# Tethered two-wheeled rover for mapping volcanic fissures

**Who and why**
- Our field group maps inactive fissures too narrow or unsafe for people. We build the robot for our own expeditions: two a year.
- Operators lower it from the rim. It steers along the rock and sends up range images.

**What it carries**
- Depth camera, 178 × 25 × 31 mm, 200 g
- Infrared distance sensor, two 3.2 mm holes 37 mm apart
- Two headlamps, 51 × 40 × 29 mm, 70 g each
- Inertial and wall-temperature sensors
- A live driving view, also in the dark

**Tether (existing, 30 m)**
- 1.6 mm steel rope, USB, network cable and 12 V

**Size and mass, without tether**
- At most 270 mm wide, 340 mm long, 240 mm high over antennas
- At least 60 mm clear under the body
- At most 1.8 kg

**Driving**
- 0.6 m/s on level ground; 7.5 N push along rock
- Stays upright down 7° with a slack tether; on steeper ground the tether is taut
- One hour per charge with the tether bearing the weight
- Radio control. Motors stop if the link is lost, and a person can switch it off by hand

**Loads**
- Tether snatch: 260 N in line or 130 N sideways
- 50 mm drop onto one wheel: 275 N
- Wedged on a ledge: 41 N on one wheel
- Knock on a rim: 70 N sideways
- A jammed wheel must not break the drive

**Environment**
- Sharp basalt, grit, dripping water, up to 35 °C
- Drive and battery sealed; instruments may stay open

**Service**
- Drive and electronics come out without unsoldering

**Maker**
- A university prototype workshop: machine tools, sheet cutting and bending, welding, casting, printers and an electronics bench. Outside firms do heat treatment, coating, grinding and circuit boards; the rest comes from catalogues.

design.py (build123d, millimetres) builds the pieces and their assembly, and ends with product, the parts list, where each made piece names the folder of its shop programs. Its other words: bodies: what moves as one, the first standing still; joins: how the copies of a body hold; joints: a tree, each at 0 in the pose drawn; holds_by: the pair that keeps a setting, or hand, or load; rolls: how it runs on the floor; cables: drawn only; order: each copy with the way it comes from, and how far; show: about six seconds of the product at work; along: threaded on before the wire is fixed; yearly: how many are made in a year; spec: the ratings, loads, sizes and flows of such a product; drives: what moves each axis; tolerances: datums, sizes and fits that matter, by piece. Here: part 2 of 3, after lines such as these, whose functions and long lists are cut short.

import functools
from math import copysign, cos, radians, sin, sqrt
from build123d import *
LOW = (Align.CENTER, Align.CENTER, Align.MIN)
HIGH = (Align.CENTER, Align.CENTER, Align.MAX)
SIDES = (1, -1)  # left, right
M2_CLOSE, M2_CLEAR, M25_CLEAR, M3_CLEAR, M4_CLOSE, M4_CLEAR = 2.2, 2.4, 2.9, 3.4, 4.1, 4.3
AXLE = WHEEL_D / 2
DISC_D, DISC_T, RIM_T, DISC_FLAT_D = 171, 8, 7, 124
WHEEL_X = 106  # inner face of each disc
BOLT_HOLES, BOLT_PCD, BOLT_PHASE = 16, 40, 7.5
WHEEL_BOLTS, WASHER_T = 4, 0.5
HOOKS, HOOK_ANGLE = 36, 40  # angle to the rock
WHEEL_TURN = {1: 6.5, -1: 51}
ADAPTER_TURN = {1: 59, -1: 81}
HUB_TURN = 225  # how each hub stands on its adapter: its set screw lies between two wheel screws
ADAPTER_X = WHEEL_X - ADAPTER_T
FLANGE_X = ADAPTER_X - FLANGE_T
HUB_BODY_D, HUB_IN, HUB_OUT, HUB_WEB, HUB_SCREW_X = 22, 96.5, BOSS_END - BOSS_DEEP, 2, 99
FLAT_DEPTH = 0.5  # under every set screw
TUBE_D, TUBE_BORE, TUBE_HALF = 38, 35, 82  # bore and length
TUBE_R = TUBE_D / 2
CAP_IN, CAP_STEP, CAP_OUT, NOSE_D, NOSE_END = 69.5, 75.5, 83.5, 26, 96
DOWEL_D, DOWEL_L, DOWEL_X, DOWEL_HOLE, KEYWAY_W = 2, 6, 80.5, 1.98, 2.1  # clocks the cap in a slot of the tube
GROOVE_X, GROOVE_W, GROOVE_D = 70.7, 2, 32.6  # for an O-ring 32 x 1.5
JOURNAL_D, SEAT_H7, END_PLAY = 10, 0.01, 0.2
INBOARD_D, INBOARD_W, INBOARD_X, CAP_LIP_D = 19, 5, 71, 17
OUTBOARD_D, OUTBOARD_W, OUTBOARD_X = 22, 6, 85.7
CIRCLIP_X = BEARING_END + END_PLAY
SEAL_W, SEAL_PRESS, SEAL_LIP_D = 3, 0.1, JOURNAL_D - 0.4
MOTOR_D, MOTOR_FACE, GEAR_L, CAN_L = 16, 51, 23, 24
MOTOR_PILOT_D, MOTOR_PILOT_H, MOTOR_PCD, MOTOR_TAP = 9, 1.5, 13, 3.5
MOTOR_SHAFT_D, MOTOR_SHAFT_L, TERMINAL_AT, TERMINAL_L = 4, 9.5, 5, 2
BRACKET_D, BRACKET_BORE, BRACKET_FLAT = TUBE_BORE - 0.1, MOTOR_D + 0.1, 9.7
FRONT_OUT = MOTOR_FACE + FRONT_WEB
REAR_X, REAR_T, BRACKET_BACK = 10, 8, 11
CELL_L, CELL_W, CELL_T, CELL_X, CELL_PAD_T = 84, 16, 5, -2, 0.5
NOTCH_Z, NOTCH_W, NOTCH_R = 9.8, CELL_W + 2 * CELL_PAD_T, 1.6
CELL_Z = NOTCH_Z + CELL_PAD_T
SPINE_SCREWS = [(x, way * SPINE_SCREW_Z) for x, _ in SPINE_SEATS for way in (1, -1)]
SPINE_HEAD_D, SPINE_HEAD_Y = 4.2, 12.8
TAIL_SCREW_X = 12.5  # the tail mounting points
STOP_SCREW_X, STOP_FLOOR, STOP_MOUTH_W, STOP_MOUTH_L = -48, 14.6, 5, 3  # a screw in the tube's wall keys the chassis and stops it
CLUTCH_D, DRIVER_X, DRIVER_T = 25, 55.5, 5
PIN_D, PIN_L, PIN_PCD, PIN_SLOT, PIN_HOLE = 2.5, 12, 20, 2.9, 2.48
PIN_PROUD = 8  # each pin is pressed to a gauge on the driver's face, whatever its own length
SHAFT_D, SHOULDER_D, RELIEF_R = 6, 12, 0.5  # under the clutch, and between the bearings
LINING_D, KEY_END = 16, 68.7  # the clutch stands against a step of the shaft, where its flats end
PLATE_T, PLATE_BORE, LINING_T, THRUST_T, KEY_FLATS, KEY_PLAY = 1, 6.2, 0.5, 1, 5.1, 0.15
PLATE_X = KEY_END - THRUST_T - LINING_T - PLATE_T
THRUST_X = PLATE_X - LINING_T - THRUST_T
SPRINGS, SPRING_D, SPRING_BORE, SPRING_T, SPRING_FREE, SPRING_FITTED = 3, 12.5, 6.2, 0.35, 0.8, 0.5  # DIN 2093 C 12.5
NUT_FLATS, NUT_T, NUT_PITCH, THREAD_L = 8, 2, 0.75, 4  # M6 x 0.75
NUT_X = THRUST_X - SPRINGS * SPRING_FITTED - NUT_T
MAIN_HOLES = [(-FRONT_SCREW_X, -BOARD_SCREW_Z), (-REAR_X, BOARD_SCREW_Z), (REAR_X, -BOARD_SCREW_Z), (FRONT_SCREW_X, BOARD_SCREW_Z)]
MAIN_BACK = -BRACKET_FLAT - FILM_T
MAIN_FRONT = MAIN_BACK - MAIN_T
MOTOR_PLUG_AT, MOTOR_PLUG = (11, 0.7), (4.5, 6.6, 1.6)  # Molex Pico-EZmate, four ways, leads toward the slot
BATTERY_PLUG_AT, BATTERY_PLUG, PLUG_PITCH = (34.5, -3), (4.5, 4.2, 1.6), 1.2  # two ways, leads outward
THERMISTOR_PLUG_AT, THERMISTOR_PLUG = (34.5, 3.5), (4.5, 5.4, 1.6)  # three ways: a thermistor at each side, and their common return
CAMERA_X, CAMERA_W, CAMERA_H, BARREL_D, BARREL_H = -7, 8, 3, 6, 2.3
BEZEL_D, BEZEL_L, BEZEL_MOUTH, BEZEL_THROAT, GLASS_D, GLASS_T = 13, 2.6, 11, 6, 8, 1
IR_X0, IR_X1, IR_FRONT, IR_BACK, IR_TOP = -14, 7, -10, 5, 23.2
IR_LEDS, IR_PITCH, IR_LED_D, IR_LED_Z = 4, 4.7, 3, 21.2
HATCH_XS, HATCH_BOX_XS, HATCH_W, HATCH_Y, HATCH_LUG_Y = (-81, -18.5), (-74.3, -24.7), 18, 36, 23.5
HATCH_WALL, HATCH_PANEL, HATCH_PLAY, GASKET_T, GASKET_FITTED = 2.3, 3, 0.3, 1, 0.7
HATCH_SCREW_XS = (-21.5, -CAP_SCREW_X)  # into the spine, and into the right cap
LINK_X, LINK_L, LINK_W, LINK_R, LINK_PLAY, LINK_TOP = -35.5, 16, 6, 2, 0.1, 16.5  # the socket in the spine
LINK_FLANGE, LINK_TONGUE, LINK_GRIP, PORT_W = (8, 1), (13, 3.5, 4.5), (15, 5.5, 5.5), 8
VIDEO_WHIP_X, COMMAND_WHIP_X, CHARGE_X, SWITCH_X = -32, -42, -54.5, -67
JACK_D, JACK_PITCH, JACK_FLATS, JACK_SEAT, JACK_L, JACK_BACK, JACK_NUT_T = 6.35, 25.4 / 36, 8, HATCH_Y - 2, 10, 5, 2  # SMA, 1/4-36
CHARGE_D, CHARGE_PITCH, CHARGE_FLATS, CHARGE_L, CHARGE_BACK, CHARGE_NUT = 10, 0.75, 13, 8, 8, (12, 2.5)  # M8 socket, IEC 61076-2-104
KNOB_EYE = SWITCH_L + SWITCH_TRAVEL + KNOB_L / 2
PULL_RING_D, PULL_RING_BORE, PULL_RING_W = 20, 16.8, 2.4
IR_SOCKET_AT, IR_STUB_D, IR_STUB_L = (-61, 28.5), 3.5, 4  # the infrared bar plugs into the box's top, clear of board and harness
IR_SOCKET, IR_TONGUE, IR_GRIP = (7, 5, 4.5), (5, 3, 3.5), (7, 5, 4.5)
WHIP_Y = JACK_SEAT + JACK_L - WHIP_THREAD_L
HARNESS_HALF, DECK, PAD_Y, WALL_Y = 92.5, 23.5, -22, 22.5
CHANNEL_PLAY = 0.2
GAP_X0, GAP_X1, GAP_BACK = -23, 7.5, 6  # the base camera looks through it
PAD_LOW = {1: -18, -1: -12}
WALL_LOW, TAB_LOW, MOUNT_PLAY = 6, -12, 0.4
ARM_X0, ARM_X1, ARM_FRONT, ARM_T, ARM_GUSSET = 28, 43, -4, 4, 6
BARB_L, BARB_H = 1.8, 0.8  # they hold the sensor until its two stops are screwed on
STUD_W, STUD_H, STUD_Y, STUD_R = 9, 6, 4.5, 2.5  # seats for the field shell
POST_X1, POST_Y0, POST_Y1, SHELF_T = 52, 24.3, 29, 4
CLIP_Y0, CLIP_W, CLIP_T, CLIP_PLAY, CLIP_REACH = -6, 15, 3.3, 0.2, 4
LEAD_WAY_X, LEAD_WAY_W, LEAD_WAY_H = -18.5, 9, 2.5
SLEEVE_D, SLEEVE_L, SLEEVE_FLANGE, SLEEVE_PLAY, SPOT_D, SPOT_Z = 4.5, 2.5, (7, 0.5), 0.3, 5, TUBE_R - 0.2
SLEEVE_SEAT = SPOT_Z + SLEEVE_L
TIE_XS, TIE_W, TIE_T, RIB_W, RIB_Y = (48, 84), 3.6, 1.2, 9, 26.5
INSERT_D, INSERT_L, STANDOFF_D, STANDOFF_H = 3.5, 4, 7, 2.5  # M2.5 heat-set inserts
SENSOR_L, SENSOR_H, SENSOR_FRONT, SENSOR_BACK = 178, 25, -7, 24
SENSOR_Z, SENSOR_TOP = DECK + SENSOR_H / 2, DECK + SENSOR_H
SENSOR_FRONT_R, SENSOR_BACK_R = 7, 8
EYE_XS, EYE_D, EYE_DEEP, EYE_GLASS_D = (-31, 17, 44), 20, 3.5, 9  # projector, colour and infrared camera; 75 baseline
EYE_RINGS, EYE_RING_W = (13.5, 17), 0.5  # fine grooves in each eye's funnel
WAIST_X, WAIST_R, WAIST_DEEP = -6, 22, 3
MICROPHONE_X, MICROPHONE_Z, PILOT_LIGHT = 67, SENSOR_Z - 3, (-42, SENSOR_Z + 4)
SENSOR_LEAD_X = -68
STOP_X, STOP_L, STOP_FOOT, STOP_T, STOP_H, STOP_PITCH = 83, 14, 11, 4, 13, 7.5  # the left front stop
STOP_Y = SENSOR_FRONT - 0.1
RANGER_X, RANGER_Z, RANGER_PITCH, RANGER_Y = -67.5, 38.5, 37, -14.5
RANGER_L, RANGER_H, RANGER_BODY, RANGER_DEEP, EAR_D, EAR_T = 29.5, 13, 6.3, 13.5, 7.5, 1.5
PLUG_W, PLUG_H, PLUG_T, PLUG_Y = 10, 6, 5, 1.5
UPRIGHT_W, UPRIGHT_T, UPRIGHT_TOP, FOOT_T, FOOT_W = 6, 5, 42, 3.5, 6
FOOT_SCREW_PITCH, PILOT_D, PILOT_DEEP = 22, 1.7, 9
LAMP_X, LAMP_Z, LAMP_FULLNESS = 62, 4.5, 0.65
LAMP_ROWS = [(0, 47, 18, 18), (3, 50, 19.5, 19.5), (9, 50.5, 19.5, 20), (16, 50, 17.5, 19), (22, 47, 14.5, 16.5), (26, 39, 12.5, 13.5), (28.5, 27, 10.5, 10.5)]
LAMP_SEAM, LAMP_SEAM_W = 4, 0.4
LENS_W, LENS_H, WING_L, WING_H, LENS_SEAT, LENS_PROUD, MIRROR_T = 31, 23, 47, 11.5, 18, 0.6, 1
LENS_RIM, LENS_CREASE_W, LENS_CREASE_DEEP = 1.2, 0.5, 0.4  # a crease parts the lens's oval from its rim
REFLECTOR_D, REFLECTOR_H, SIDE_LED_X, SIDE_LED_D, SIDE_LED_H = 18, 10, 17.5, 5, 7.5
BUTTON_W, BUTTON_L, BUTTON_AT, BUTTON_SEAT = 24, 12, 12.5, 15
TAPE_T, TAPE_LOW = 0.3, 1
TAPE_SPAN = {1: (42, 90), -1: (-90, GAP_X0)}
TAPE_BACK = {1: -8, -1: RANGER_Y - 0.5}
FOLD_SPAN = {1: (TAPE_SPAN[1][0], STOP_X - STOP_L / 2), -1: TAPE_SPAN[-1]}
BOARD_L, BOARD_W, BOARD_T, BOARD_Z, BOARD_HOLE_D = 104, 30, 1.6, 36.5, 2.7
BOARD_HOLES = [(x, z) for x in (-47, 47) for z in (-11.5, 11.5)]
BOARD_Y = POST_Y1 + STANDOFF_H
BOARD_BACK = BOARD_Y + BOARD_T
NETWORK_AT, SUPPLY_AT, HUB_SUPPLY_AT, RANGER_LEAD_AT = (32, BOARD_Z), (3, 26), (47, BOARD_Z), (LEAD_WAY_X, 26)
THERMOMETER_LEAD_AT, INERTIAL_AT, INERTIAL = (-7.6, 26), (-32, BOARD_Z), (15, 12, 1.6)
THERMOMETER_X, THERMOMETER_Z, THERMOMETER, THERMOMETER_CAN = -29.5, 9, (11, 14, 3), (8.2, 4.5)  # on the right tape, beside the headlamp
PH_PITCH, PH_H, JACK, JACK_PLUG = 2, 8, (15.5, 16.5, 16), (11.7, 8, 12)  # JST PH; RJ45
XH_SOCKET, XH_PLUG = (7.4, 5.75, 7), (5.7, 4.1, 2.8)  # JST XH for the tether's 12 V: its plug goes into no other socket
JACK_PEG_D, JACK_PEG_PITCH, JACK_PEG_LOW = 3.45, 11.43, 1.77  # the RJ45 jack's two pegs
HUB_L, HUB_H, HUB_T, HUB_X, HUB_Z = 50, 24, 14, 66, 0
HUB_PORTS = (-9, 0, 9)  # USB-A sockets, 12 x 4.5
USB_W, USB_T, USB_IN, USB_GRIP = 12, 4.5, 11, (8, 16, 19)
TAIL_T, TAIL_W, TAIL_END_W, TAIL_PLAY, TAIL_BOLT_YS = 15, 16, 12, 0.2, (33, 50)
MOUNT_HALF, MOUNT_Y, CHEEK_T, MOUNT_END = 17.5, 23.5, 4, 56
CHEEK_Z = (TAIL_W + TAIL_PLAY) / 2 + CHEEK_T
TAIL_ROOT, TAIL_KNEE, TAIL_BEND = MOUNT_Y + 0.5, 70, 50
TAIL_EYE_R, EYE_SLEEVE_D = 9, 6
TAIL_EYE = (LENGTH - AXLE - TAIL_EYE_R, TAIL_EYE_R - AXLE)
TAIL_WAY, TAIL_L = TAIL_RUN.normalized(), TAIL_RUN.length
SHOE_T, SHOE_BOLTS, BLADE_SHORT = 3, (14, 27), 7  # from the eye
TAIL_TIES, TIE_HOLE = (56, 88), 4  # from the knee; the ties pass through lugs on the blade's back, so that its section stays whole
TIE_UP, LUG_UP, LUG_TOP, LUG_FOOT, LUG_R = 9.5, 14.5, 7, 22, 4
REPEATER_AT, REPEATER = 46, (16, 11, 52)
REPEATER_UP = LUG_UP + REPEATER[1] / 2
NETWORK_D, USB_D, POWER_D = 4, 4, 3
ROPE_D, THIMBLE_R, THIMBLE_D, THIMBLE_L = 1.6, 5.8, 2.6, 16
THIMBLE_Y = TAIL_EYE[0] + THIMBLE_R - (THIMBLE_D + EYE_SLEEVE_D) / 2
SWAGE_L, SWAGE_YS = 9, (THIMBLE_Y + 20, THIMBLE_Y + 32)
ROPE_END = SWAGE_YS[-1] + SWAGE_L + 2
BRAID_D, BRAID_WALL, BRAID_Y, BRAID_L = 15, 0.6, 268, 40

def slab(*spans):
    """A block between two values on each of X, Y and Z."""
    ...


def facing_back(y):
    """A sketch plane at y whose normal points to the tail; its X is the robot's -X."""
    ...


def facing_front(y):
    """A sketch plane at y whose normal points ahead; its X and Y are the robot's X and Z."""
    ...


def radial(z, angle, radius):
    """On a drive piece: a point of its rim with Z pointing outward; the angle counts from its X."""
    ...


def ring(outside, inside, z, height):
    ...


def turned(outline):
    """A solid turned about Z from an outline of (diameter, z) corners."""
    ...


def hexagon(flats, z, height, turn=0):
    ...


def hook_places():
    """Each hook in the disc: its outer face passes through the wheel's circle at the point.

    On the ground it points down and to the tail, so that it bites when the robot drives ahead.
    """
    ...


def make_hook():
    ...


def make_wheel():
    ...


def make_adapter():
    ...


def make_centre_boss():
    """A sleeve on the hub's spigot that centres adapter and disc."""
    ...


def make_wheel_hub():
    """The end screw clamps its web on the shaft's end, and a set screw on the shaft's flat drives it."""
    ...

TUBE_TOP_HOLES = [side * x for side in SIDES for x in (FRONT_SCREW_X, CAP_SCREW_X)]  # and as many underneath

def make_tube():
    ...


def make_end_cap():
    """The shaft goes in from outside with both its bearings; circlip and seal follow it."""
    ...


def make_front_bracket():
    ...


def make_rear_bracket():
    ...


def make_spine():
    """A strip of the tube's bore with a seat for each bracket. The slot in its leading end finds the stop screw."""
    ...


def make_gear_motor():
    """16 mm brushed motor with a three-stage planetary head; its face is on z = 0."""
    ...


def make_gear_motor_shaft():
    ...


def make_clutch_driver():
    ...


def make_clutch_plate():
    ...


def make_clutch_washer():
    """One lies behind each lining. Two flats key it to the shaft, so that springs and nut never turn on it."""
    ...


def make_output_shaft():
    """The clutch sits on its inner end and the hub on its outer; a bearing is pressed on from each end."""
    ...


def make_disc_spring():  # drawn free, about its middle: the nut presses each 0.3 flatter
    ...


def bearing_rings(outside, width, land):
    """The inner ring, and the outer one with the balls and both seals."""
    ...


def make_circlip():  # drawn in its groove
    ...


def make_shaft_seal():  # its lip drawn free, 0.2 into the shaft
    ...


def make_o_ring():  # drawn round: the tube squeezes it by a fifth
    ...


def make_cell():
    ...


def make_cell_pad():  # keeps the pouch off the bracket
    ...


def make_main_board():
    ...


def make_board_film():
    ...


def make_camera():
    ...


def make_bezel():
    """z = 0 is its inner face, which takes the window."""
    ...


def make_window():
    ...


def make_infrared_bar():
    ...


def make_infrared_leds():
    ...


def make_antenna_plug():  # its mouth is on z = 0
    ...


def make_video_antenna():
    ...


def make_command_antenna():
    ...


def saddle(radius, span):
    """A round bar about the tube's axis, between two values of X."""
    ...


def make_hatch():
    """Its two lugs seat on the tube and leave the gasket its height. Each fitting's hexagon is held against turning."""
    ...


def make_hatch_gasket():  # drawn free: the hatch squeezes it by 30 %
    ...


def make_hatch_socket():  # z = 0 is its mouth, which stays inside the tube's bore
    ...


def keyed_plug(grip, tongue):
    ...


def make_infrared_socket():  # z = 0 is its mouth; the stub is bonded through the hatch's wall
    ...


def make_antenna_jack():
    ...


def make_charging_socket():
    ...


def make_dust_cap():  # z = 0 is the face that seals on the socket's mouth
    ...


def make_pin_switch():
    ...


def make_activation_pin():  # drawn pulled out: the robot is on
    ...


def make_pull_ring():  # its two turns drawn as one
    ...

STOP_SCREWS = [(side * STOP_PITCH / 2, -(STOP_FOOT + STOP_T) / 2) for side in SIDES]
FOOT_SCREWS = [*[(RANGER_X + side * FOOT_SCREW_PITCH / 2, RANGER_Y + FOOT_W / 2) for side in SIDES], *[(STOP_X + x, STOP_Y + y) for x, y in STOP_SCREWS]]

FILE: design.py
def make_harness():
    channel = TUBE_R + CHANNEL_PLAY
    arm_top = SENSOR_TOP + ARM_T
    with BuildSketch() as arm:
        Polygon((ARM_FRONT, arm_top), (ARM_FRONT, SENSOR_TOP - BARB_H / 2), (ARM_FRONT + BARB_H, SENSOR_TOP - BARB_H),
                (ARM_FRONT + BARB_L, SENSOR_TOP), (POST_Y0, SENSOR_TOP), (POST_Y0, DECK), (POST_Y1, DECK), (POST_Y1, arm_top), align=None)
        fillet(arm.vertices().sort_by_distance((POST_Y0, SENSOR_TOP))[0], ARM_GUSSET)
    with BuildPart() as harness:
        # A saddle over the tube, with a lamp pad in front on each side
        add(slab((-HARNESS_HALF, HARNESS_HALF), (PAD_Y, WALL_Y), (WALL_LOW, DECK)))
        for side in SIDES:
            add(slab((0, side * HARNESS_HALF), (PAD_Y, 0), (PAD_LOW[side], WALL_LOW)))
        # A tab behind it for the USB hub
        add(slab((HUB_X - HUB_L / 2, HARNESS_HALF), (0, WALL_Y), (TAB_LOW, WALL_LOW)))
        for x in TIE_XS:
            add(slab((x - RIB_W / 2, x + RIB_W / 2), (WALL_Y, RIB_Y), (TAB_LOW, HUB_Z + HUB_H / 2)))
            add(slab((x - TIE_W / 2 - 0.5, x + TIE_W / 2 + 0.5), (WALL_Y, WALL_Y + TIE_T + 1), (TAB_LOW, DECK)), mode=Mode.SUBTRACT)
        with BuildSketch(Plane.YZ), Locations((0, -CHANNEL_PLAY)):
            Circle(channel)
            Rectangle(2 * channel, TUBE_D, align=(Align.CENTER, Align.MAX))
        extrude(amount=HARNESS_HALF, both=True, mode=Mode.SUBTRACT)
        add(slab((GAP_X0, GAP_X1), (PAD_Y, GAP_BACK), (-TUBE_D, DECK)), mode=Mode.SUBTRACT)

        # Clamp arms on two posts, which also carry the instrument board
        add(slab((-POST_X1, POST_X1), (WALL_Y, POST_Y1), (DECK - SHELF_T, DECK)))
        for side in SIDES:
            extrude(Plane.YZ.offset(side * ARM_X0) * arm.sketch, ARM_X1 - ARM_X0, dir=(side, 0, 0))
            add(slab((side * ARM_X1, side * POST_X1), (POST_Y0, POST_Y1), (DECK, arm_top)))
        with BuildSketch(Plane.XY.offset(arm_top)), Locations(*[(side * (ARM_X0 + ARM_X1) / 2, STUD_Y) for side in SIDES]):
            RectangleRounded(STUD_W, STUD_W, STUD_R)
        extrude(amount=STUD_H)
        with Locations(facing_back(POST_Y1)), Locations(*[(x, BOARD_Z + z) for x, z in BOARD_HOLES]):
            Cylinder(STANDOFF_D / 2, STANDOFF_H, align=LOW)
        with Locations(facing_back(BOARD_Y)), Locations(*[(x, BOARD_Z + z) for x, z in BOARD_HOLES]):
            Cylinder(INSERT_D / 2, BOARD_Y - POST_Y0, align=HIGH, mode=Mode.SUBTRACT)

        # A clip round each end of the depth sensor
        centre, inside = SENSOR_L / 2 - SENSOR_H / 2, SENSOR_H / 2 + CLIP_PLAY
        with BuildSketch(facing_front(CLIP_Y0 + CLIP_W)):
            with Locations((centre, SENSOR_Z), (-centre, SENSOR_Z)):
                Circle(inside + CLIP_T)
                Circle(inside, mode=Mode.SUBTRACT)
            with Locations((0, SENSOR_Z)):
                Rectangle(2 * (centre + CLIP_REACH), 2 * SENSOR_H, mode=Mode.SUBTRACT)
        extrude(amount=CLIP_W)

        # Holes and ways
        add(slab((-MOUNT_HALF - MOUNT_PLAY, MOUNT_HALF + MOUNT_PLAY), (0, WALL_Y), (0, CHEEK_Z + MOUNT_PLAY)), mode=Mode.SUBTRACT)
        add(slab((HATCH_XS[0] - 1, 0), (0, WALL_Y), (0, HATCH_W / 2 + 0.5)), mode=Mode.SUBTRACT)
        with Locations(*[(x, 0, DECK) for x in TUBE_TOP_HOLES]):
            CounterBoreHole((SLEEVE_D + SLEEVE_PLAY) / 2, SLEEVE_FLANGE[0] / 2 + SLEEVE_PLAY, DECK - SLEEVE_SEAT, DECK)
        with Locations(*[(x, y, DECK) for x, y in FOOT_SCREWS]):
            Cylinder(PILOT_D / 2, PILOT_DEEP, align=HIGH, mode=Mode.SUBTRACT)
        add(slab((LEAD_WAY_X - LEAD_WAY_W / 2, LEAD_WAY_X + LEAD_WAY_W / 2), (0, WALL_Y), (DECK - LEAD_WAY_H, DECK)), mode=Mode.SUBTRACT)
        add(slab((LEAD_WAY_X - LEAD_WAY_W / 2, LEAD_WAY_X + LEAD_WAY_W / 2), (WALL_Y, POST_Y1), (0, DECK)), mode=Mode.SUBTRACT)
    return harness.part


def make_harness_sleeve():  # z = 0 is under its flange
    with BuildPart() as sleeve:
        Cylinder(SLEEVE_FLANGE[0] / 2, SLEEVE_FLANGE[1], align=LOW)
        Cylinder(SLEEVE_D / 2, SLEEVE_L, align=HIGH)
        Hole(2.7 / 2)
    return sleeve.part


def sensor_eyes():
    return [facing_front(SENSOR_FRONT + EYE_DEEP).location * Pos(x, SENSOR_Z) for x in EYE_XS]


def make_depth_sensor():
    with BuildPart() as case:
        with BuildSketch(facing_front(SENSOR_BACK)), Locations((0, SENSOR_Z)):
            SlotOverall(SENSOR_L, SENSOR_H)
        extrude(amount=SENSOR_BACK - SENSOR_FRONT)
        fillet(case.faces().sort_by(Axis.Y)[-1].edges(), SENSOR_BACK_R)
        fillet(case.faces().sort_by(Axis.Y)[0].edges(), SENSOR_FRONT_R)
        with Locations((WAIST_X, SENSOR_FRONT + WAIST_DEEP - WAIST_R, SENSOR_Z)):
            Cylinder(WAIST_R, 2 * SENSOR_H, mode=Mode.SUBTRACT)
        with Locations(*sensor_eyes()):
            Cone(EYE_GLASS_D / 2 + 1, EYE_D / 2 + 1, EYE_DEEP + 0.5, align=LOW, mode=Mode.SUBTRACT)
            for d in EYE_RINGS:
                level = (EYE_DEEP + 0.5) * (d - EYE_GLASS_D - 2) / (EYE_D - EYE_GLASS_D)
                add(ring(d + EYE_RING_W, d - EYE_RING_W, level - EYE_RING_W, EYE_DEEP), mode=Mode.SUBTRACT)
        with Locations(facing_front(SENSOR_FRONT)), Locations((MICROPHONE_X, MICROPHONE_Z), (-MICROPHONE_X, MICROPHONE_Z)):
            Cylinder(1, 2, mode=Mode.SUBTRACT)
        with Locations(facing_back(SENSOR_BACK)), Locations((-SENSOR_LEAD_X, SENSOR_Z)):
            Cone(3.5, 2.5, 5, align=LOW)  # the lead's sleeve
    return case.part


def make_sensor_lens():
    with BuildPart() as lens:
        Cylinder(EYE_GLASS_D / 2, 1, align=LOW)
        fillet(lens.edges().sort_by(Axis.Z)[-1], 0.6)
        add(ring(6, 5, 0.7, 1), mode=Mode.SUBTRACT)
    return lens.part


def make_pilot_light():
    with BuildPart() as light:
        Cylinder(1.2, 0.5, align=LOW)
    return light.part


def make_ranger_bracket():
    """Two uprights on a foot; the origin is on the deck under the middle of the front face. The outer one is the depth sensor's right stop."""
    length = RANGER_PITCH + UPRIGHT_W
    with BuildPart() as bracket:
        with BuildSketch(Plane.XZ):
            Rectangle(length, UPRIGHT_TOP - DECK, align=(Align.CENTER, Align.MIN))
            with Locations((0, FOOT_T)):
                Rectangle(RANGER_PITCH - UPRIGHT_W, UPRIGHT_TOP, align=(Align.CENTER, Align.MIN), mode=Mode.SUBTRACT)
            with Locations(*[(side * RANGER_PITCH / 2, RANGER_Z - DECK) for side in SIDES]):
                Circle(PILOT_D / 2, mode=Mode.SUBTRACT)
        extrude(amount=-UPRIGHT_T)
        Box(length, FOOT_W, FOOT_T, align=(Align.CENTER, Align.MIN, Align.MIN))
        add(slab((-length / 2, UPRIGHT_W - length / 2), (0, STOP_Y - RANGER_Y), (0, UPRIGHT_TOP - DECK)))
        with Locations(*[(side * FOOT_SCREW_PITCH / 2, FOOT_W / 2, 0) for side in SIDES]):
            Hole(M2_CLEAR / 2)
    return bracket.part


def make_sensor_stop():
    """An angle on the deck; y = 0 stands before the depth sensor's face."""
    with BuildPart() as stop:
        with BuildSketch(Plane.YZ) as angle:
            Polygon((0, 0), (0, STOP_H), (-STOP_T, STOP_H), (-STOP_T, FOOT_T), (-STOP_FOOT, FOOT_T), (-STOP_FOOT, 0), align=None)
            fillet(angle.vertices().sort_by_distance((-STOP_T, FOOT_T))[0], 1)
        extrude(amount=STOP_L / 2, both=True)
        with Locations(*STOP_SCREWS):
            Hole(M2_CLEAR / 2)
    return stop.part


def make_distance_sensor():
    """It looks along Z; the ears lie on z = 0."""
    with BuildPart() as ranger:
        with BuildSketch():
            SlotCenterToCenter(RANGER_PITCH, EAR_D)
            with GridLocations(RANGER_PITCH, 0, 2, 1):
                Circle(3.2 / 2, mode=Mode.SUBTRACT)
        extrude(amount=EAR_T)
        Box(RANGER_L, RANGER_H, RANGER_BODY, align=LOW)
        with BuildSketch():
            RectangleRounded(RANGER_L, 8.4, 1)
        extrude(amount=RANGER_DEEP)
        with Locations((-10, 0, RANGER_DEEP)):
            Cylinder(3, 1.5, align=HIGH, mode=Mode.SUBTRACT)
        with Locations((6, 0, RANGER_DEEP)):
            Box(15, 6, 1.5, align=HIGH, mode=Mode.SUBTRACT)
    return ranger.part


def make_ranger_lens():
    with BuildPart() as lens:
        Cylinder(2.6, 1.5, align=LOW)
        fillet(lens.edges().sort_by(Axis.Z)[-1], 1.3)
    return lens.part


def make_ranger_plug():
    """Three ways at 2 mm pitch, under the sensor's body."""
    with BuildPart() as plug:
        with Locations((0, -RANGER_H / 2, PLUG_Y)):
            Box(PLUG_W, PLUG_H - 2, PLUG_T, align=(Align.CENTER, Align.MAX, Align.MIN))
        with Locations((0, -RANGER_H / 2, PLUG_Y + 0.5)):
            Box(PLUG_W - 2, PLUG_H, PLUG_T - 1, align=(Align.CENTER, Align.MAX, Align.MIN))
    return plug.part


@functools.cache
def lamp_body(proud=0.0):
    """The headlamp's skin, lofted from its back on z = 0 to its lens."""
    def full(v):
        return copysign(abs(round(v, 9)) ** LAMP_FULLNESS, v)

    sections = []
    for depth, width, above, below in LAMP_ROWS:
        z = depth + proud * depth / LAMP_ROWS[-1][0]
        points = [((width / 2 + proud) * full(cos(radians(a))), ((above if 0 < a < 180 else below) + proud) * full(sin(radians(a))), z)
                  for a in range(-90, 270, 15)]
        sections.append(Wire([Edge.make_spline(points, periodic=True)]))
    return Solid.make_loft(sections)


def lens_prism(z, height):
    """The lens's outline: an oval with a wing to each side."""
    with BuildPart() as prism:
        with BuildSketch(Plane.XY.offset(z)) as outline:
            Ellipse(LENS_W / 2, LENS_H / 2)
            SlotOverall(WING_L, WING_H)
            fillet(outline.vertices().filter_by(lambda v: 10 < abs(v.X) < LENS_W / 2 and abs(v.Y) > 1), 6)
        extrude(amount=height)
    return prism.part


def button_prism():
    with BuildPart() as prism:
        with BuildSketch(Plane((0, BUTTON_SEAT, BUTTON_AT), x_dir=(1, 0, 0), z_dir=(0, 1, 0))):
            RectangleRounded(BUTTON_W, BUTTON_L, 4)
        extrude(amount=10)
    return prism.part


def make_lamp_case():
    with BuildPart() as case:
        add(lamp_body())
        add(lens_prism(LENS_SEAT, 15), mode=Mode.SUBTRACT)
        add(button_prism(), mode=Mode.SUBTRACT)
        with BuildSketch(Plane.XY.offset(LAMP_SEAM)):
            Rectangle(2 * WING_L, 2 * WING_L)
            RectangleRounded(45, 34, 13, mode=Mode.SUBTRACT)
        extrude(amount=LAMP_SEAM_W, mode=Mode.SUBTRACT)  # seam of the battery door
    return case.part


def make_lamp_reflector():
    """A plated insert: the main LED in its bowl and a small LED in each wing."""
    floor = LENS_SEAT + MIRROR_T
    rim = floor + REFLECTOR_H
    with BuildPart() as reflector:
        add(lens_prism(LENS_SEAT, MIRROR_T))
        add(lamp_body(), mode=Mode.INTERSECT)
        add(turned([(0, floor), (REFLECTOR_D + 1.5, floor), (REFLECTOR_D + 1.5, rim), (REFLECTOR_D, rim), (15, rim - 2), (11, rim - 3.5), (7, rim - 4),
                    (6, rim - 2), (3.5, rim - 1), (0, rim - 0.7)]))
        with Locations((SIDE_LED_X, 0, floor), (-SIDE_LED_X, 0, floor)):
            Cylinder(SIDE_LED_D / 2, SIDE_LED_H, align=LOW)
        fillet(reflector.edges(Select.LAST).group_by(Axis.Z)[-1], 2)
    return reflector.part


def make_lamp_lens():
    floor = LENS_SEAT + MIRROR_T
    with BuildPart() as crease:
        with BuildSketch(Plane.XY.offset(floor)):
            Ellipse(LENS_W / 2 - LENS_RIM, LENS_H / 2 - LENS_RIM + LENS_CREASE_W)
            Ellipse(LENS_W / 2 - LENS_RIM - LENS_CREASE_W, LENS_H / 2 - LENS_RIM, mode=Mode.SUBTRACT)
        extrude(amount=15)
        add(lamp_body(LENS_PROUD - LENS_CREASE_DEEP), mode=Mode.SUBTRACT)
    with BuildPart() as lens:
        add(lens_prism(floor, 15))
        add(lamp_body(LENS_PROUD), mode=Mode.INTERSECT)
        add(crease.part, mode=Mode.SUBTRACT)
        Hole(REFLECTOR_D / 2 + 0.75)
        with Locations((SIDE_LED_X, 0, 0), (-SIDE_LED_X, 0, 0)):
            Hole(SIDE_LED_D / 2 + 0.1)
    return lens.part


def make_lamp_button():
    with BuildPart() as button:
        add(button_prism())
        add(lamp_body(LENS_PROUD), mode=Mode.INTERSECT)
    return button.part


def tape(side):
    """Blue mounting tape on a lamp pad, folded over the deck's edge."""
    with BuildPart() as strip:
        add(slab(TAPE_SPAN[side], (PAD_Y - TAPE_T, PAD_Y), (TAPE_LOW, DECK + TAPE_T)))
        add(slab(FOLD_SPAN[side], (PAD_Y, TAPE_BACK[side]), (DECK, DECK + TAPE_T)))
        if side < 0:
            add(slab((GAP_X0, GAP_X0 + TAPE_T), (PAD_Y - TAPE_T, TAPE_BACK[side]), (TAPE_LOW, DECK + TAPE_T)))
            Cylinder(TUBE_R + 0.1, 2 * TUBE_HALF, rotation=(0, 90, 0), mode=Mode.SUBTRACT)
    return strip.part


def make_left_tape():
    return tape(1)


def make_right_tape():
    return tape(-1)


def make_instrument_board():
    with BuildPart() as board:
        with BuildSketch():
            RectangleRounded(BOARD_L, BOARD_W, 1.5)
            with Locations(*BOARD_HOLES):
                Circle(BOARD_HOLE_D / 2, mode=Mode.SUBTRACT)
            with Locations((-NETWORK_AT[0], -JACK_PEG_LOW)), GridLocations(JACK_PEG_PITCH, 0, 2, 1):
                Circle(JACK_PEG_D / 2, mode=Mode.SUBTRACT)
        extrude(amount=BOARD_T)
    return board.part


def socket_with_plug(size, plug):
    """A board socket that stands on z = 0, with the part of its plug that stands out of it."""
    with BuildPart() as connector:
        Box(*size, align=LOW)
        with Locations((0, 0, size[2])):
            Box(*plug, align=LOW)
    return connector.part


def make_ph_connector(ways):
    return socket_with_plug((PH_PITCH * ways + 1.9, 4.5, PH_H - 2), (PH_PITCH * ways + 1.8, 3.4, 2))


def make_network_connector():
    return socket_with_plug(JACK, JACK_PLUG)


def side_connector(size):
    """A socket that lies on the board with its plug in it; the leads leave toward +X."""
    with BuildPart() as connector:
        Box(*size, align=LOW)
        with Locations((size[0] / 2, 0, size[2])):
            Box(1.5, size[1], 0.3, align=(Align.MAX, Align.CENTER, Align.MAX), mode=Mode.SUBTRACT)
    return connector.part


def make_usb_hub():
    with BuildPart() as hub:
        Box(HUB_L, HUB_H, HUB_T, align=LOW)
        fillet(hub.edges().filter_by(Axis.Z), 2)
        with Locations(*[(x, 0, HUB_T) for x in HUB_PORTS]):
            Box(USB_T + 0.1, USB_W + 0.1, USB_IN, align=HIGH, mode=Mode.SUBTRACT)
    return hub.part


def make_usb_plug():
    with BuildPart() as plug:
        Box(*USB_GRIP, align=LOW)
        fillet(plug.edges().filter_by(Axis.Z), 2.4)
        with Locations((0, 0, USB_GRIP[2])):
            Cone(3.2, 2.4, 5, align=LOW)
        Box(USB_T, USB_W, USB_IN, align=HIGH)
    return plug.part


def make_cable_tie():
    """Drawn round the hub and through its rib; z = 0 is the hub's back."""
    behind = RIB_Y - WALL_Y - TIE_T - 1
    with BuildPart() as tie:
        with BuildSketch(Plane.YZ), Locations((0, (HUB_T - behind) / 2)):
            RectangleRounded(HUB_H + 2 * TIE_T, HUB_T + behind + 2 * TIE_T, TIE_T)
            Rectangle(HUB_H, HUB_T + behind, mode=Mode.SUBTRACT)
        extrude(amount=TIE_W / 2, both=True)
        with Locations((0, HUB_H / 4, HUB_T)):
            Box(6.2, 6.4, 4.6, align=LOW)
    return tie.part


def make_inertial_unit():
    with BuildPart() as unit:
        Box(*INERTIAL, align=LOW)
        with Locations((0, 0, INERTIAL[2])):
            Box(4, 4, 1, align=LOW)
    return unit.part


def make_thermometer():
    """It looks along Z; its back lies on the tape."""
    with BuildPart() as thermometer:
        Box(*THERMOMETER, align=LOW)
        with Locations((0, 0, THERMOMETER[2])):
            Cylinder(THERMOMETER_CAN[0] / 2, THERMOMETER_CAN[1], align=LOW)
    return thermometer.part


# ---------------------------------------------------------------- tail and tether

def make_tail_mount():
    """A saddle that seats on the tube, with a cheek above and one below the blade. Its two screws stand free beside them."""
    with BuildPart() as mount:
        add(slab((-MOUNT_HALF, MOUNT_HALF), (TUBE_R / 2, MOUNT_Y), (-CHEEK_Z, CHEEK_Z)))
        add(saddle(TUBE_R, (-MOUNT_HALF, MOUNT_HALF)), mode=Mode.SUBTRACT)
        for side in SIDES:
            add(slab((-TAIL_T / 2, TAIL_T / 2), (MOUNT_Y, MOUNT_END), (side * (CHEEK_Z - CHEEK_T), side * CHEEK_Z)))
        with Locations(facing_back(MOUNT_Y)), Locations((TAIL_SCREW_X, 0), (-TAIL_SCREW_X, 0)):
            Hole(M4_CLEAR / 2)
        with Locations(*[(0, y, 0) for y in TAIL_BOLT_YS]):
            Hole(M4_CLOSE / 2)
    return mount.part


def along_blade(along, up=0):
    """A point of the blade's straight part, so far from its knee, as the robot's Y and Z."""
    return Vector(TAIL_KNEE + TAIL_WAY.Y * along - TAIL_WAY.Z * up, TAIL_WAY.Z * along + TAIL_WAY.Y * up)


SHOE_HOLES = [along_blade(TAIL_L - back) for back in SHOE_BOLTS]
TIE_HOLES = [along_blade(along, TIE_UP) for along in TAIL_TIES]


def make_tail():
    """A blade cut from sheet, which tapers from its knee; its X and Y are the robot's Y and Z."""
    half, tip, end = TAIL_W / 2, TAIL_END_W / 2, TAIL_L - BLADE_SHORT
    mitre = half * -TAIL_WAY.Z / (1 + TAIL_WAY.Y)
    knees = [(TAIL_KNEE + mitre, half), (TAIL_KNEE - mitre, -half)]
    lug = [(LUG_FOOT / 2, tip), (LUG_TOP / 2, LUG_UP), (-LUG_TOP / 2, LUG_UP), (-LUG_FOOT / 2, tip)]
    with BuildPart() as tail:
        with BuildSketch() as blade:
            Polygon((TAIL_ROOT, half), (TAIL_ROOT, -half), knees[1], along_blade(end, -tip), along_blade(end, tip), knees[0], align=None)
            fillet([blade.vertices().sort_by_distance(knee)[0] for knee in knees], TAIL_BEND)
            for at in TAIL_TIES:
                Polygon(*[along_blade(at + along, up) for along, up in lug], align=None)
            fillet([blade.vertices().sort_by_distance(along_blade(at + along, up))[0] for at in TAIL_TIES for along, up in lug], LUG_R)
            for d, holes in ((M3_CLEAR, SHOE_HOLES), (TIE_HOLE, TIE_HOLES)):
                with Locations(*holes):
                    Circle(d / 2, mode=Mode.SUBTRACT)
        extrude(amount=TAIL_T)
        with Locations(facing_back(half)), Locations(*[(-y, TAIL_T / 2) for y in TAIL_BOLT_YS]):
            Hole(M4_CLOSE / 2, TAIL_W)
    return tail.part


def make_tail_shoe():
    """The eye is at the origin; X runs up the blade."""
    with BuildPart() as shoe:
        with BuildSketch():
            with Locations((SHOE_BOLTS[-1] / 2, 0)):
                SlotCenterToCenter(SHOE_BOLTS[-1], 2 * TAIL_EYE_R)
            with Locations(*[(x, 0) for x in (0, *SHOE_BOLTS)]):
                Circle(M3_CLEAR / 2, mode=Mode.SUBTRACT)
        extrude(amount=SHOE_T)
    return shoe.part


def make_usb_repeater():  # z = 0 is the mouth of its socket
    with BuildPart() as repeater:
        Box(*REPEATER, align=HIGH)
        fillet(repeater.edges().filter_by(Axis.Z), 2)
        with Locations((0, 0, -REPEATER[2])):
            Cone(2.4, 3.2, 5, align=HIGH)
        Box(USB_W + 0.1, USB_T + 0.1, USB_IN, align=HIGH, mode=Mode.SUBTRACT)
    return repeater.part


def make_tail_tie():
    """Drawn through a lug, round a line on each side of it and over the repeater."""
    low, top = TIE_UP + TIE_T / 2, LUG_UP + REPEATER[1]
    width = TAIL_T + 2 * NETWORK_D + 0.4
    with BuildPart() as tie:
        with BuildSketch():
            with Locations((0, (low + top) / 2)):
                RectangleRounded(width + 2 * TIE_T, top - low + 2 * TIE_T, 2 + TIE_T)
                RectangleRounded(width, top - low, 2, mode=Mode.SUBTRACT)
            with Locations((0, top)):
                Rectangle(6, 4.6, align=(Align.CENTER, Align.MIN))
        extrude(amount=TIE_W / 2, both=True)
    return tie.part


def make_rope_eye():  # the steel rope, its thimble and the doubled length that the sleeves grip, as one solid
    touch = THIMBLE_R ** 2 / THIMBLE_L
    wide = sqrt(THIMBLE_R ** 2 - touch ** 2)
    with BuildPart() as thimble:
        with BuildSketch() as drop:
            with BuildLine():
                ThreePointArc((wide, touch), (0, -THIMBLE_R), (-wide, touch))
                Polyline((-wide, touch), (0, THIMBLE_L), (wide, touch))
            make_face()
            inner = offset(amount=-THIMBLE_D / 2, mode=Mode.PRIVATE)
            offset(amount=THIMBLE_D / 2)
            add(inner, mode=Mode.SUBTRACT)
        extrude(amount=THIMBLE_D / 2, both=True)
        fillet(thimble.faces().filter_by(Plane.XY).edges(), 0.4 * THIMBLE_D)
        with BuildSketch(facing_back(THIMBLE_L - 2)):
            SlotOverall(2 * ROPE_D, ROPE_D)
        extrude(amount=ROPE_END - THIMBLE_Y - THIMBLE_L + 2)
    return thimble.part


def make_swage_sleeve():
    with BuildPart() as sleeve:
        with BuildSketch():
            SlotOverall(6.4, 4.4)
            SlotOverall(2 * ROPE_D, ROPE_D, mode=Mode.SUBTRACT)
        extrude(amount=SWAGE_L)
    return sleeve.part


def make_tether_braid():  # the first 40 mm of 30 m
    return ring(BRAID_D, BRAID_D - 2 * BRAID_WALL, 0, BRAID_L)


# ---------------------------------------------------------------- standard fasteners

def screw(d, length, head_d, head_h, key, rounding):
    """The origin is under the head, the shank points to -Z."""
    with BuildPart() as part:
        Cylinder(head_d / 2, head_h, align=LOW)
        fillet(part.edges().sort_by(Axis.Z)[-1], rounding)
        Cylinder(d / 2, length, align=HIGH)
        with BuildSketch(Plane.XY.offset(head_h)):
            if key:
                RegularPolygon(key / 2, 6, major_radius=False)
            else:
                Rectangle(head_d / 2, head_d / 8)
                Rectangle(head_d / 8, head_d / 2)
        extrude(amount=-0.55 * head_h, mode=Mode.SUBTRACT)
    return part.part


def cap_screw(d, length):  # ISO 4762
    head_d, key = {2: (3.8, 1.5), 2.5: (4.5, 2), 3: (5.5, 2.5), 4: (7, 3)}[d]
    return screw(d, length, head_d, d, key, 0.1 * d)

def set_screw(length):  # ISO 4026 M3
    with BuildPart() as part:
        Cylinder(1.5, length, align=HIGH)
        chamfer(part.edges().sort_by(Axis.Z)[0], 0.36)
        with BuildSketch():
            RegularPolygon(0.75, 6, major_radius=False)
        extrude(amount=-1.5, mode=Mode.SUBTRACT)
    return part.part


def nut(d, flats, height, collar):  # ISO 10511
    with BuildPart() as part:
        with BuildSketch():
            RegularPolygon(flats / 2, 6, major_radius=False)
        extrude(amount=height)
        Cylinder(flats / 2 - 0.15, height + collar, align=LOW)
        Hole(d / 2)
    return part.part


def thin_nut(d, flats, height):
    with BuildPart() as part:
        add(hexagon(flats, 0, height, 90))
        Hole(d / 2)
    return part.part


def dowel(d, length):  # ISO 8734
    with BuildPart() as part:
        Cylinder(d / 2, length, align=LOW)
        chamfer(part.edges().filter_by(GeomType.CIRCLE), 0.2)
    return part.part


# ---------------------------------------------------------------- places

BODY = Pos(0, 0, AXLE)
FIXED = [BODY * Rot(0, 90 * side, 0) for side in SIDES]  # a drive's pieces that stand still
ADAPTERS = [place * Rot(0, 0, side * ADAPTER_TURN[side]) for place, side in zip(FIXED, SIDES)]
TURNING = [place * Rot(0, 0, -HUB_TURN) for place in ADAPTERS]  # X points to the flats
# Both discs come from one mould and face the same way, so that their hooks point alike
DISCS = [BODY * Pos(side * (WHEEL_X + DISC_T / 2) - DISC_T / 2, 0, 0) * Rot(0, 90, 0) * Rot(0, 0, WHEEL_TURN[side]) for side in SIDES]
FLIP = Rot(180, 0, 0)


def ahead(x, y, z):
    """A place on the body whose Z looks ahead."""
    return BODY * facing_front(y).location * Pos(x, z)


def astern(x, y, z):
    """A place on the body whose Z looks to the tail."""
    return BODY * facing_back(y).location * Pos(-x, z)


def on_tail(along):
    """A place on the tail's straight part, so far from its knee: Z runs to the root, Y is up."""
    return Location(Plane(Vector(0, TAIL_KNEE, 0) + TAIL_WAY * along, x_dir=(1, 0, 0), z_dir=-TAIL_WAY))


LAMPS = [ahead(side * LAMP_X, PAD_Y - TAPE_T, LAMP_Z) for side in SIDES]
RANGER = ahead(RANGER_X, RANGER_Y, RANGER_Z)
SHOE_X = TAIL_T / 2 + SHOE_T
SHOE_BOLT_PLACES = [BODY * Pos(0, hole.X, hole.Y) * Rot(0, 90, 0) for hole in (*SHOE_HOLES, Vector(TAIL_EYE))]
IR_MOUTH = BODY * Pos(*IR_SOCKET_AT, HATCH_W / 2 + IR_SOCKET[2])
ON_REPEATER = BODY * on_tail(REPEATER_AT) * Pos(0, REPEATER_UP)


def wheel_bolts(drive, of_nuts):
    """Two screws go in from inside and two from outside."""
    inside, outside = Pos(0, 0, FLANGE_X) * FLIP, Pos(0, 0, WHEEL_X + DISC_T + WASHER_T)
    return [drive * Rot(0, 0, 360 / WHEEL_BOLTS * k) * Pos(0, BOLT_PCD / 2, 0) * (inside if (k + of_nuts) % 2 == 0 else outside) for k in range(WHEEL_BOLTS)]


if __name__ == "__main__":
    wheel, hook, adapter, boss, hub = make_wheel(), make_hook(), make_adapter(), make_centre_boss(), make_wheel_hub()
    cap, front_bracket, rear_bracket = make_end_cap(), make_front_bracket(), make_rear_bracket()
    motor, motor_shaft, driver, plate, shaft = make_gear_motor(), make_gear_motor_shaft(), make_clutch_driver(), make_clutch_plate(), make_output_shaft()
    spring, seal, o_ring, cell = make_disc_spring(), make_shaft_seal(), make_o_ring(), make_cell()
    (inboard_inner, inboard_outer), (outboard_inner, outboard_outer) = bearing_rings(INBOARD_D, INBOARD_W, 12.9), bearing_rings(OUTBOARD_D, OUTBOARD_W, 13.8)
    lining, clutch_nut, cap_dowel = ring(LINING_D, PLATE_BORE, 0, LINING_T), thin_nut(SHAFT_D, NUT_FLATS, NUT_T), dowel(DOWEL_D, DOWEL_L)
    jack, jack_nut, antenna_plug = make_antenna_jack(), thin_nut(JACK_D, JACK_FLATS, JACK_NUT_T), make_antenna_plug()
    usb_plug, shoe = make_usb_plug(), make_tail_shoe()
    lamp_case, lamp_lens, reflector, button = make_lamp_case(), make_lamp_lens(), make_lamp_reflector(), make_lamp_button()
    sensor_lens, ranger_lens, tie, swage = make_sensor_lens(), make_ranger_lens(), make_cable_tie(), make_swage_sleeve()
    clutch_washer, pin, insert = make_clutch_washer(), dowel(PIN_D, PIN_L), ring(INSERT_D, 2.5, -INSERT_L, INSERT_L)
    washer, film, circlip, sleeve = ring(6, 2.7, 0, WASHER_T), make_board_film(), make_circlip(), make_harness_sleeve()
    wheel_screw, wheel_nut, shoe_bolt, shoe_nut = cap_screw(2.5, 20), nut(2.5, 5, 2, 0.75), cap_screw(3, 30), nut(3, 5.5, 2.4, 1.6)
    tail_screw, tail_bolt, tail_nut = cap_screw(4, 12), cap_screw(4, 30), nut(4, 7, 3.2, 1.8)
    motor_screw, board_screw, spine_screw = screw(2, 5, 4, 1.6, 0, 0.85), cap_screw(2.5, 10), cap_screw(2, 5)
    harness_screw, hatch_screw = screw(2.5, 8, 4.7, 1.4, 1.5, 1.15), screw(2.5, 10, 4.7, 1.4, 1.5, 1.15)
    tube_screw, main_screw, end_screw = screw(2.5, 5, 4.7, 1.4, 1.5, 1.15), screw(2, 4, 4, 1.6, 0, 0.85), screw(4, 10, 7.6, 2.2, 2.5, 1.9)
    foot_screw, ranger_screw = screw(2.2, 9.5, 4.2, 1.8, 0, 0.8), screw(2.2, 6.5, 4.2, 1.8, 0, 0.8)
    tail_tie, cell_pad = make_tail_tie(), make_cell_pad()
    driver_set, shaft_set = set_screw(10), set_screw(6)
    assembly = Compound(children=[
        BODY * make_tube(),  # Tube-1
        *[place * cap for place in FIXED],  # End cap
        *[place * radial(DOWEL_X, -90, TUBE_R - DOWEL_L) * cap_dowel for place in FIXED],  # Cap dowel
        *[place * Pos(0, 0, INBOARD_X) * inboard_outer for place in FIXED],  # Bearing outer ring
        *[place * Pos(0, 0, INBOARD_X) * inboard_inner for place in TURNING],  # Bearing inner ring
        *[place * Pos(0, 0, OUTBOARD_X) * outboard_outer for place in FIXED],  # Nose bearing outer ring
        *[place * Pos(0, 0, OUTBOARD_X) * outboard_inner for place in TURNING],  # Nose bearing inner ring
        *[place * Pos(0, 0, CIRCLIP_X) * circlip for place in FIXED],  # Circlip
        *[place * Pos(0, 0, NOSE_END - SEAL_W) * seal for place in FIXED],  # Shaft seal
        *[place * Pos(0, 0, GROOVE_X + GROOVE_W / 2) * o_ring for place in FIXED],  # O-ring
        *[BODY * Pos(x, 0, -TUBE_R) * FLIP * tube_screw for x in TUBE_TOP_HOLES],  # Tube screw
        *[place * front_bracket for place in FIXED],  # Front bracket
        *[place * rear_bracket for place in FIXED],  # Rear bracket
        BODY * make_spine(),  # Spine-1
        *[astern(x, SPINE_HEAD_Y, z) * spine_screw for x, z in SPINE_SCREWS],  # Spine screw
        astern(STOP_SCREW_X, TUBE_R, 0) * cap_screw(2, 4),  # Stop screw-1
        *[place * Pos(0, 0, MOTOR_FACE) * motor for place in FIXED],  # Gear motor
        *[place * Pos(0, 0, FRONT_OUT) * hole * motor_screw for place in FIXED for hole in PolarLocations(MOTOR_PCD / 2, 4, 45)],  # Motor screw
        *[place * Pos(0, 0, MOTOR_FACE) * motor_shaft for place in TURNING],  # Gear motor shaft
        *[place * driver for place in TURNING],  # Clutch driver
        *[place * radial(DRIVER_X + DRIVER_T / 2, 0, MOTOR_SHAFT_D / 2 - FLAT_DEPTH + 10) * driver_set for place in TURNING],  # Driver set screw
        *[place * Pos(0, y * PIN_PCD / 2, DRIVER_X + DRIVER_T + PIN_PROUD - PIN_L) * pin for place in TURNING for y in SIDES],  # Drive pin
        *[place * Pos(0, 0, PLATE_X) * plate for place in TURNING],  # Clutch plate
        *[place * Pos(0, 0, z) * clutch_washer for place in TURNING for z in (KEY_END - THRUST_T, THRUST_X)],  # Clutch washer
        *[place * Pos(0, 0, z) * lining for place in TURNING for z in (PLATE_X + PLATE_T, PLATE_X - LINING_T)],  # Clutch lining
        *[place * Pos(0, 0, THRUST_X - (k + 0.5) * SPRING_FITTED) * Rot(180 * (k + 1), 0, 0) * spring for place in TURNING for k in range(SPRINGS)],  # Disc spring
        *[place * Pos(0, 0, NUT_X) * clutch_nut for place in TURNING],  # Clutch nut
        *[place * shaft for place in TURNING],  # Output shaft
        *[place * hub for place in TURNING],  # Wheel hub
        *[place * radial(HUB_SCREW_X, 0, JOURNAL_D / 2 - FLAT_DEPTH + 6) * shaft_set for place in TURNING],  # Shaft set screw
        *[place * Pos(0, 0, HUB_OUT) * end_screw for place in TURNING],  # End screw
        *[place * boss for place in TURNING],  # Centre boss
        *[place * Pos(0, 0, ADAPTER_X) * adapter for place in ADAPTERS],  # Adapter
        *[place * wheel for place in DISCS],  # Wheel
        *[place * seat * hook for place in DISCS for seat in hook_places()],  # Hook
        *[drive * Pos(0, 0, WHEEL_X + DISC_T) * hole * washer for drive in ADAPTERS for hole in PolarLocations(BOLT_PCD / 2, WHEEL_BOLTS, 90)],  # Wheel washer
        *[place * wheel_screw for drive in ADAPTERS for place in wheel_bolts(drive, False)],  # Wheel screw
        *[place * wheel_nut for drive in ADAPTERS for place in wheel_bolts(drive, True)],  # Wheel nut
        *[BODY * Rot(turn, 0, 0) * Pos(CELL_X, 0, CELL_Z) * cell for turn in (0, 180)],  # Cell
        *[BODY * Rot(turn, 0, 0) * Pos(side * REAR_X, 0, NOTCH_Z) * cell_pad for turn in (0, 180) for side in SIDES],  # Cell pad
        *[ahead(x, -BRACKET_FLAT, 0) * Rot(0, 0, 0 if z > 0 else 180) * film for x, z in MAIN_HOLES],  # Board film
        ahead(0, MAIN_BACK, 0) * make_main_board(),  # Main board-1
        *[ahead(x, MAIN_FRONT, z) * main_screw for x, z in MAIN_HOLES],  # Main board screw
        ahead(CAMERA_X, MAIN_FRONT, 0) * make_camera(),  # Camera-1
        ahead(MOTOR_PLUG_AT[0], MAIN_FRONT, MOTOR_PLUG_AT[1]) * Rot(0, 0, 180) * side_connector(MOTOR_PLUG),  # Motor connector-1
        ahead(BATTERY_PLUG_AT[0], MAIN_FRONT, BATTERY_PLUG_AT[1]) * side_connector(BATTERY_PLUG),  # Battery connector-1
        ahead(THERMISTOR_PLUG_AT[0], MAIN_FRONT, THERMISTOR_PLUG_AT[1]) * side_connector(THERMISTOR_PLUG),  # Thermistor connector-1
        ahead(CAMERA_X, BEZEL_L - TUBE_R, 0) * make_bezel(),  # Bezel-1
        ahead(CAMERA_X, BEZEL_L - TUBE_R, 0) * make_window(),  # Window-1
        BODY * make_infrared_bar(),  # Infrared bar-1
        ahead((IR_X0 + IR_X1) / 2, IR_FRONT, IR_LED_Z) * make_infrared_leds(),  # Infrared LEDs-1
        astern(LINK_X, LINK_TOP, 0) * make_hatch_socket(),  # Hatch socket-1
        astern(LINK_X, LINK_TOP, 0) * keyed_plug(LINK_GRIP, LINK_TONGUE),  # Hatch plug-1
        BODY * make_hatch_gasket(),  # Hatch gasket-1
        BODY * make_hatch(),  # Hatch-1
        *[astern(x, HATCH_LUG_Y, 0) * hatch_screw for x in HATCH_SCREW_XS],  # Hatch screw
        *[astern(x, JACK_SEAT, 0) * jack for x in (VIDEO_WHIP_X, COMMAND_WHIP_X)],  # Antenna jack
        *[astern(x, HATCH_Y, 0) * jack_nut for x in (VIDEO_WHIP_X, COMMAND_WHIP_X, SWITCH_X)],  # Jack nut
        *[astern(x, WHIP_Y, 0) * antenna_plug for x in (VIDEO_WHIP_X, COMMAND_WHIP_X)],  # Antenna plug
        BODY * Pos(VIDEO_WHIP_X, WHIP_Y, 0) * make_video_antenna(),  # Video antenna-1
        BODY * Pos(COMMAND_WHIP_X, WHIP_Y, 0) * make_command_antenna(),  # Command antenna-1
        astern(CHARGE_X, HATCH_Y - HATCH_PANEL, 0) * make_charging_socket(),  # Charging socket-1
        astern(CHARGE_X, HATCH_Y, 0) * thin_nut(CHARGE_D, *CHARGE_NUT),  # Socket nut-1
        astern(CHARGE_X, HATCH_Y - HATCH_PANEL + CHARGE_L, 0) * make_dust_cap(),  # Socket cap-1
        IR_MOUTH * make_infrared_socket(),  # Infrared socket-1
        IR_MOUTH * keyed_plug(IR_GRIP, IR_TONGUE),  # Infrared plug-1
        astern(SWITCH_X, JACK_SEAT, 0) * make_pin_switch(),  # Pin switch-1
        astern(SWITCH_X, JACK_SEAT, 0) * make_activation_pin(),  # Activation pin-1
        astern(SWITCH_X, JACK_SEAT + KNOB_EYE, -(PULL_RING_D + PULL_RING_BORE) / 4) * make_pull_ring(),  # Pull ring-1
        BODY * make_harness(),  # Harness-1
        *[BODY * Pos(x, 0, SLEEVE_SEAT) * sleeve for x in TUBE_TOP_HOLES],  # Harness sleeve
        *[BODY * Pos(x, 0, SLEEVE_SEAT + SLEEVE_FLANGE[1]) * harness_screw for x in TUBE_TOP_HOLES],  # Harness screw
        *[astern(x, BOARD_Y, BOARD_Z + z) * insert for x, z in BOARD_HOLES],  # Insert
        astern(0, BOARD_Y, BOARD_Z) * make_instrument_board(),  # Instrument board-1
        *[astern(x, BOARD_BACK, BOARD_Z + z) * board_screw for x, z in BOARD_HOLES],  # Instrument board screw
        astern(NETWORK_AT[0], BOARD_BACK, NETWORK_AT[1]) * make_network_connector(),  # Network connector-1
        astern(SUPPLY_AT[0], BOARD_BACK, SUPPLY_AT[1]) * socket_with_plug(XH_SOCKET, XH_PLUG),  # Tether connector-1
        astern(HUB_SUPPLY_AT[0], BOARD_BACK, HUB_SUPPLY_AT[1]) * make_ph_connector(2),  # Power connector-1
        astern(RANGER_LEAD_AT[0], BOARD_BACK, RANGER_LEAD_AT[1]) * make_ph_connector(3),  # Sensor connector-1
        astern(THERMOMETER_LEAD_AT[0], BOARD_BACK, THERMOMETER_LEAD_AT[1]) * make_ph_connector(4),  # Thermometer connector-1
        astern(INERTIAL_AT[0], BOARD_BACK, INERTIAL_AT[1]) * make_inertial_unit(),  # Inertial unit-1
        BODY * make_depth_sensor(),  # Depth sensor-1
        *[BODY * place * sensor_lens for place in sensor_eyes()],  # Depth sensor lens
        ahead(PILOT_LIGHT[0], SENSOR_FRONT, PILOT_LIGHT[1]) * make_pilot_light(),  # Depth sensor light-1
        BODY * Pos(RANGER_X, RANGER_Y, DECK) * make_ranger_bracket(),  # Distance sensor bracket-1
        BODY * Pos(STOP_X, STOP_Y, DECK) * make_sensor_stop(),  # Sensor stop-1
        *[BODY * Pos(x, y, DECK + FOOT_T) * foot_screw for x, y in FOOT_SCREWS],  # Bracket screw
        RANGER * make_distance_sensor(),  # Distance sensor-1
        *[RANGER * Pos(x, 0, RANGER_DEEP - 1.5) * ranger_lens for x in (-10, 10)],  # Distance sensor lens
        RANGER * make_ranger_plug(),  # Distance sensor plug-1
        *[RANGER * Pos(side * RANGER_PITCH / 2, 0, EAR_T) * washer for side in SIDES],  # Distance sensor washer
        *[RANGER * Pos(side * RANGER_PITCH / 2, 0, EAR_T + WASHER_T) * ranger_screw for side in SIDES],  # Distance sensor screw
        BODY * make_left_tape(),  # Left tape-1
        BODY * make_right_tape(),  # Right tape-1
        *[place * lamp_case for place in LAMPS],  # Headlamp case
        *[place * reflector for place in LAMPS],  # Headlamp reflector
        *[place * lamp_lens for place in LAMPS],  # Headlamp lens
        *[place * button for place in LAMPS],  # Headlamp button
        astern(HUB_X, RIB_Y, HUB_Z) * make_usb_hub(),  # USB hub-1
        astern(HUB_X + HUB_PORTS[0], RIB_Y + HUB_T, HUB_Z) * usb_plug,  # Depth sensor plug-1
        ON_REPEATER * Rot(0, 0, 90) * usb_plug,  # USB plug-1
        ON_REPEATER * make_usb_repeater(),  # USB repeater-1
        *[astern(x, RIB_Y, HUB_Z) * tie for x in TIE_XS],  # Cable tie
        ahead(THERMOMETER_X, PAD_Y - TAPE_T, THERMOMETER_Z) * make_thermometer(),  # Thermometer-1
        BODY * make_tail_mount(),  # Tail mount-1
        *[astern(side * TAIL_SCREW_X, MOUNT_Y, 0) * tail_screw for side in SIDES],  # Tail mount screw
        BODY * Plane.YZ.offset(-TAIL_T / 2).location * make_tail(),  # Tail-1
        *[BODY * on_tail(TAIL_L) * Rot(0, -90, 0) * Pos(0, 0, z) * shoe for z in (-SHOE_X, TAIL_T / 2)],  # Tail shoe
        BODY * Pos(0, *TAIL_EYE) * Rot(0, 90, 0) * ring(EYE_SLEEVE_D, 3.2, -TAIL_T / 2, TAIL_T),  # Eye sleeve-1
        *[BODY * Pos(0, y, CHEEK_Z) * tail_bolt for y in TAIL_BOLT_YS],  # Tail bolt
        *[BODY * Pos(0, y, -CHEEK_Z) * FLIP * tail_nut for y in TAIL_BOLT_YS],  # Tail nut
        *[place * Pos(0, 0, SHOE_X) * shoe_bolt for place in SHOE_BOLT_PLACES],  # Shoe bolt
        *[place * FLIP * Pos(0, 0, SHOE_X) * shoe_nut for place in SHOE_BOLT_PLACES],  # Shoe nut
        *[BODY * on_tail(along) * tail_tie for along in TAIL_TIES],  # Tail tie
        BODY * Pos(0, THIMBLE_Y, TAIL_EYE[1]) * Rot(0, 90, 0) * make_rope_eye(),  # Rope eye-1
        *[astern(0, y, TAIL_EYE[1]) * Rot(0, 0, 90) * swage for y in SWAGE_YS],  # Swage sleeve
        astern(0, BRAID_Y, TAIL_EYE[1] + 2) * make_tether_braid(),  # Tether braid-1
    ])


# ---------------------------------------------------------------- the product

def made(folder, material, finish, **more):
    return {"folder": folder, "material": material, "finish": finish, **more}


def bought(name, material, finish, grams, **more):
    return {"bought": name, "material": material, "finish": finish, "grams": grams, **more}


def tapped(d, pitch, start, end):
    return {"male": False, "d": d, "pitch": pitch, "from": list(start), "to": list(end)}


def threaded(d, pitch, length):
    return {**tapped(d, pitch, (0, 0, 0), (0, 0, length)), "male": True}


def copies(piece, count, group=0):
    """Names of one group of a piece's copies: group 0 is the left side's."""
    return [f"{piece}-{group * count + k + 1}" for k in range(count)]


def put(names, way=None, travel=30, **more):
    step = {"put": [names] if isinstance(names, str) else names, **more}
    return {**step, "from": [round(v, 4) for v in way], "travel": travel} if way else step


X, Y, Z = Vector(1, 0, 0), Vector(0, 1, 0), Vector(0, 0, 1)
WHEELS = ("left wheel", "right wheel")
TURNS_WITH_WHEEL = {"Gear motor shaft": 1, "Clutch driver": 1, "Driver set screw": 1, "Drive pin": 2, "Clutch plate": 1, "Clutch lining": 2,
                    "Clutch washer": 2, "Disc spring": SPRINGS, "Clutch nut": 1, "Output shaft": 1, "Bearing inner ring": 1, "Nose bearing inner ring": 1,
                    "Wheel hub": 1, "Shaft set screw": 1, "End screw": 1, "Centre boss": 1, "Adapter": 1, "Wheel": 1, "Hook": HOOKS,
                    "Wheel washer": WHEEL_BOLTS, "Wheel screw": WHEEL_BOLTS, "Wheel nut": WHEEL_BOLTS}
# These pass the wall inboard of the O-rings
SEALED_SCREWS = [*[f"{piece}-{n}" for piece in ("Tube screw", "Harness screw") for n in (1, 3)], *copies("Tail mount screw", 2), "Hatch screw-1"]

ON_MAIN_BOARD = ["Camera-1", "Motor connector-1", "Battery connector-1", "Thermistor connector-1"]
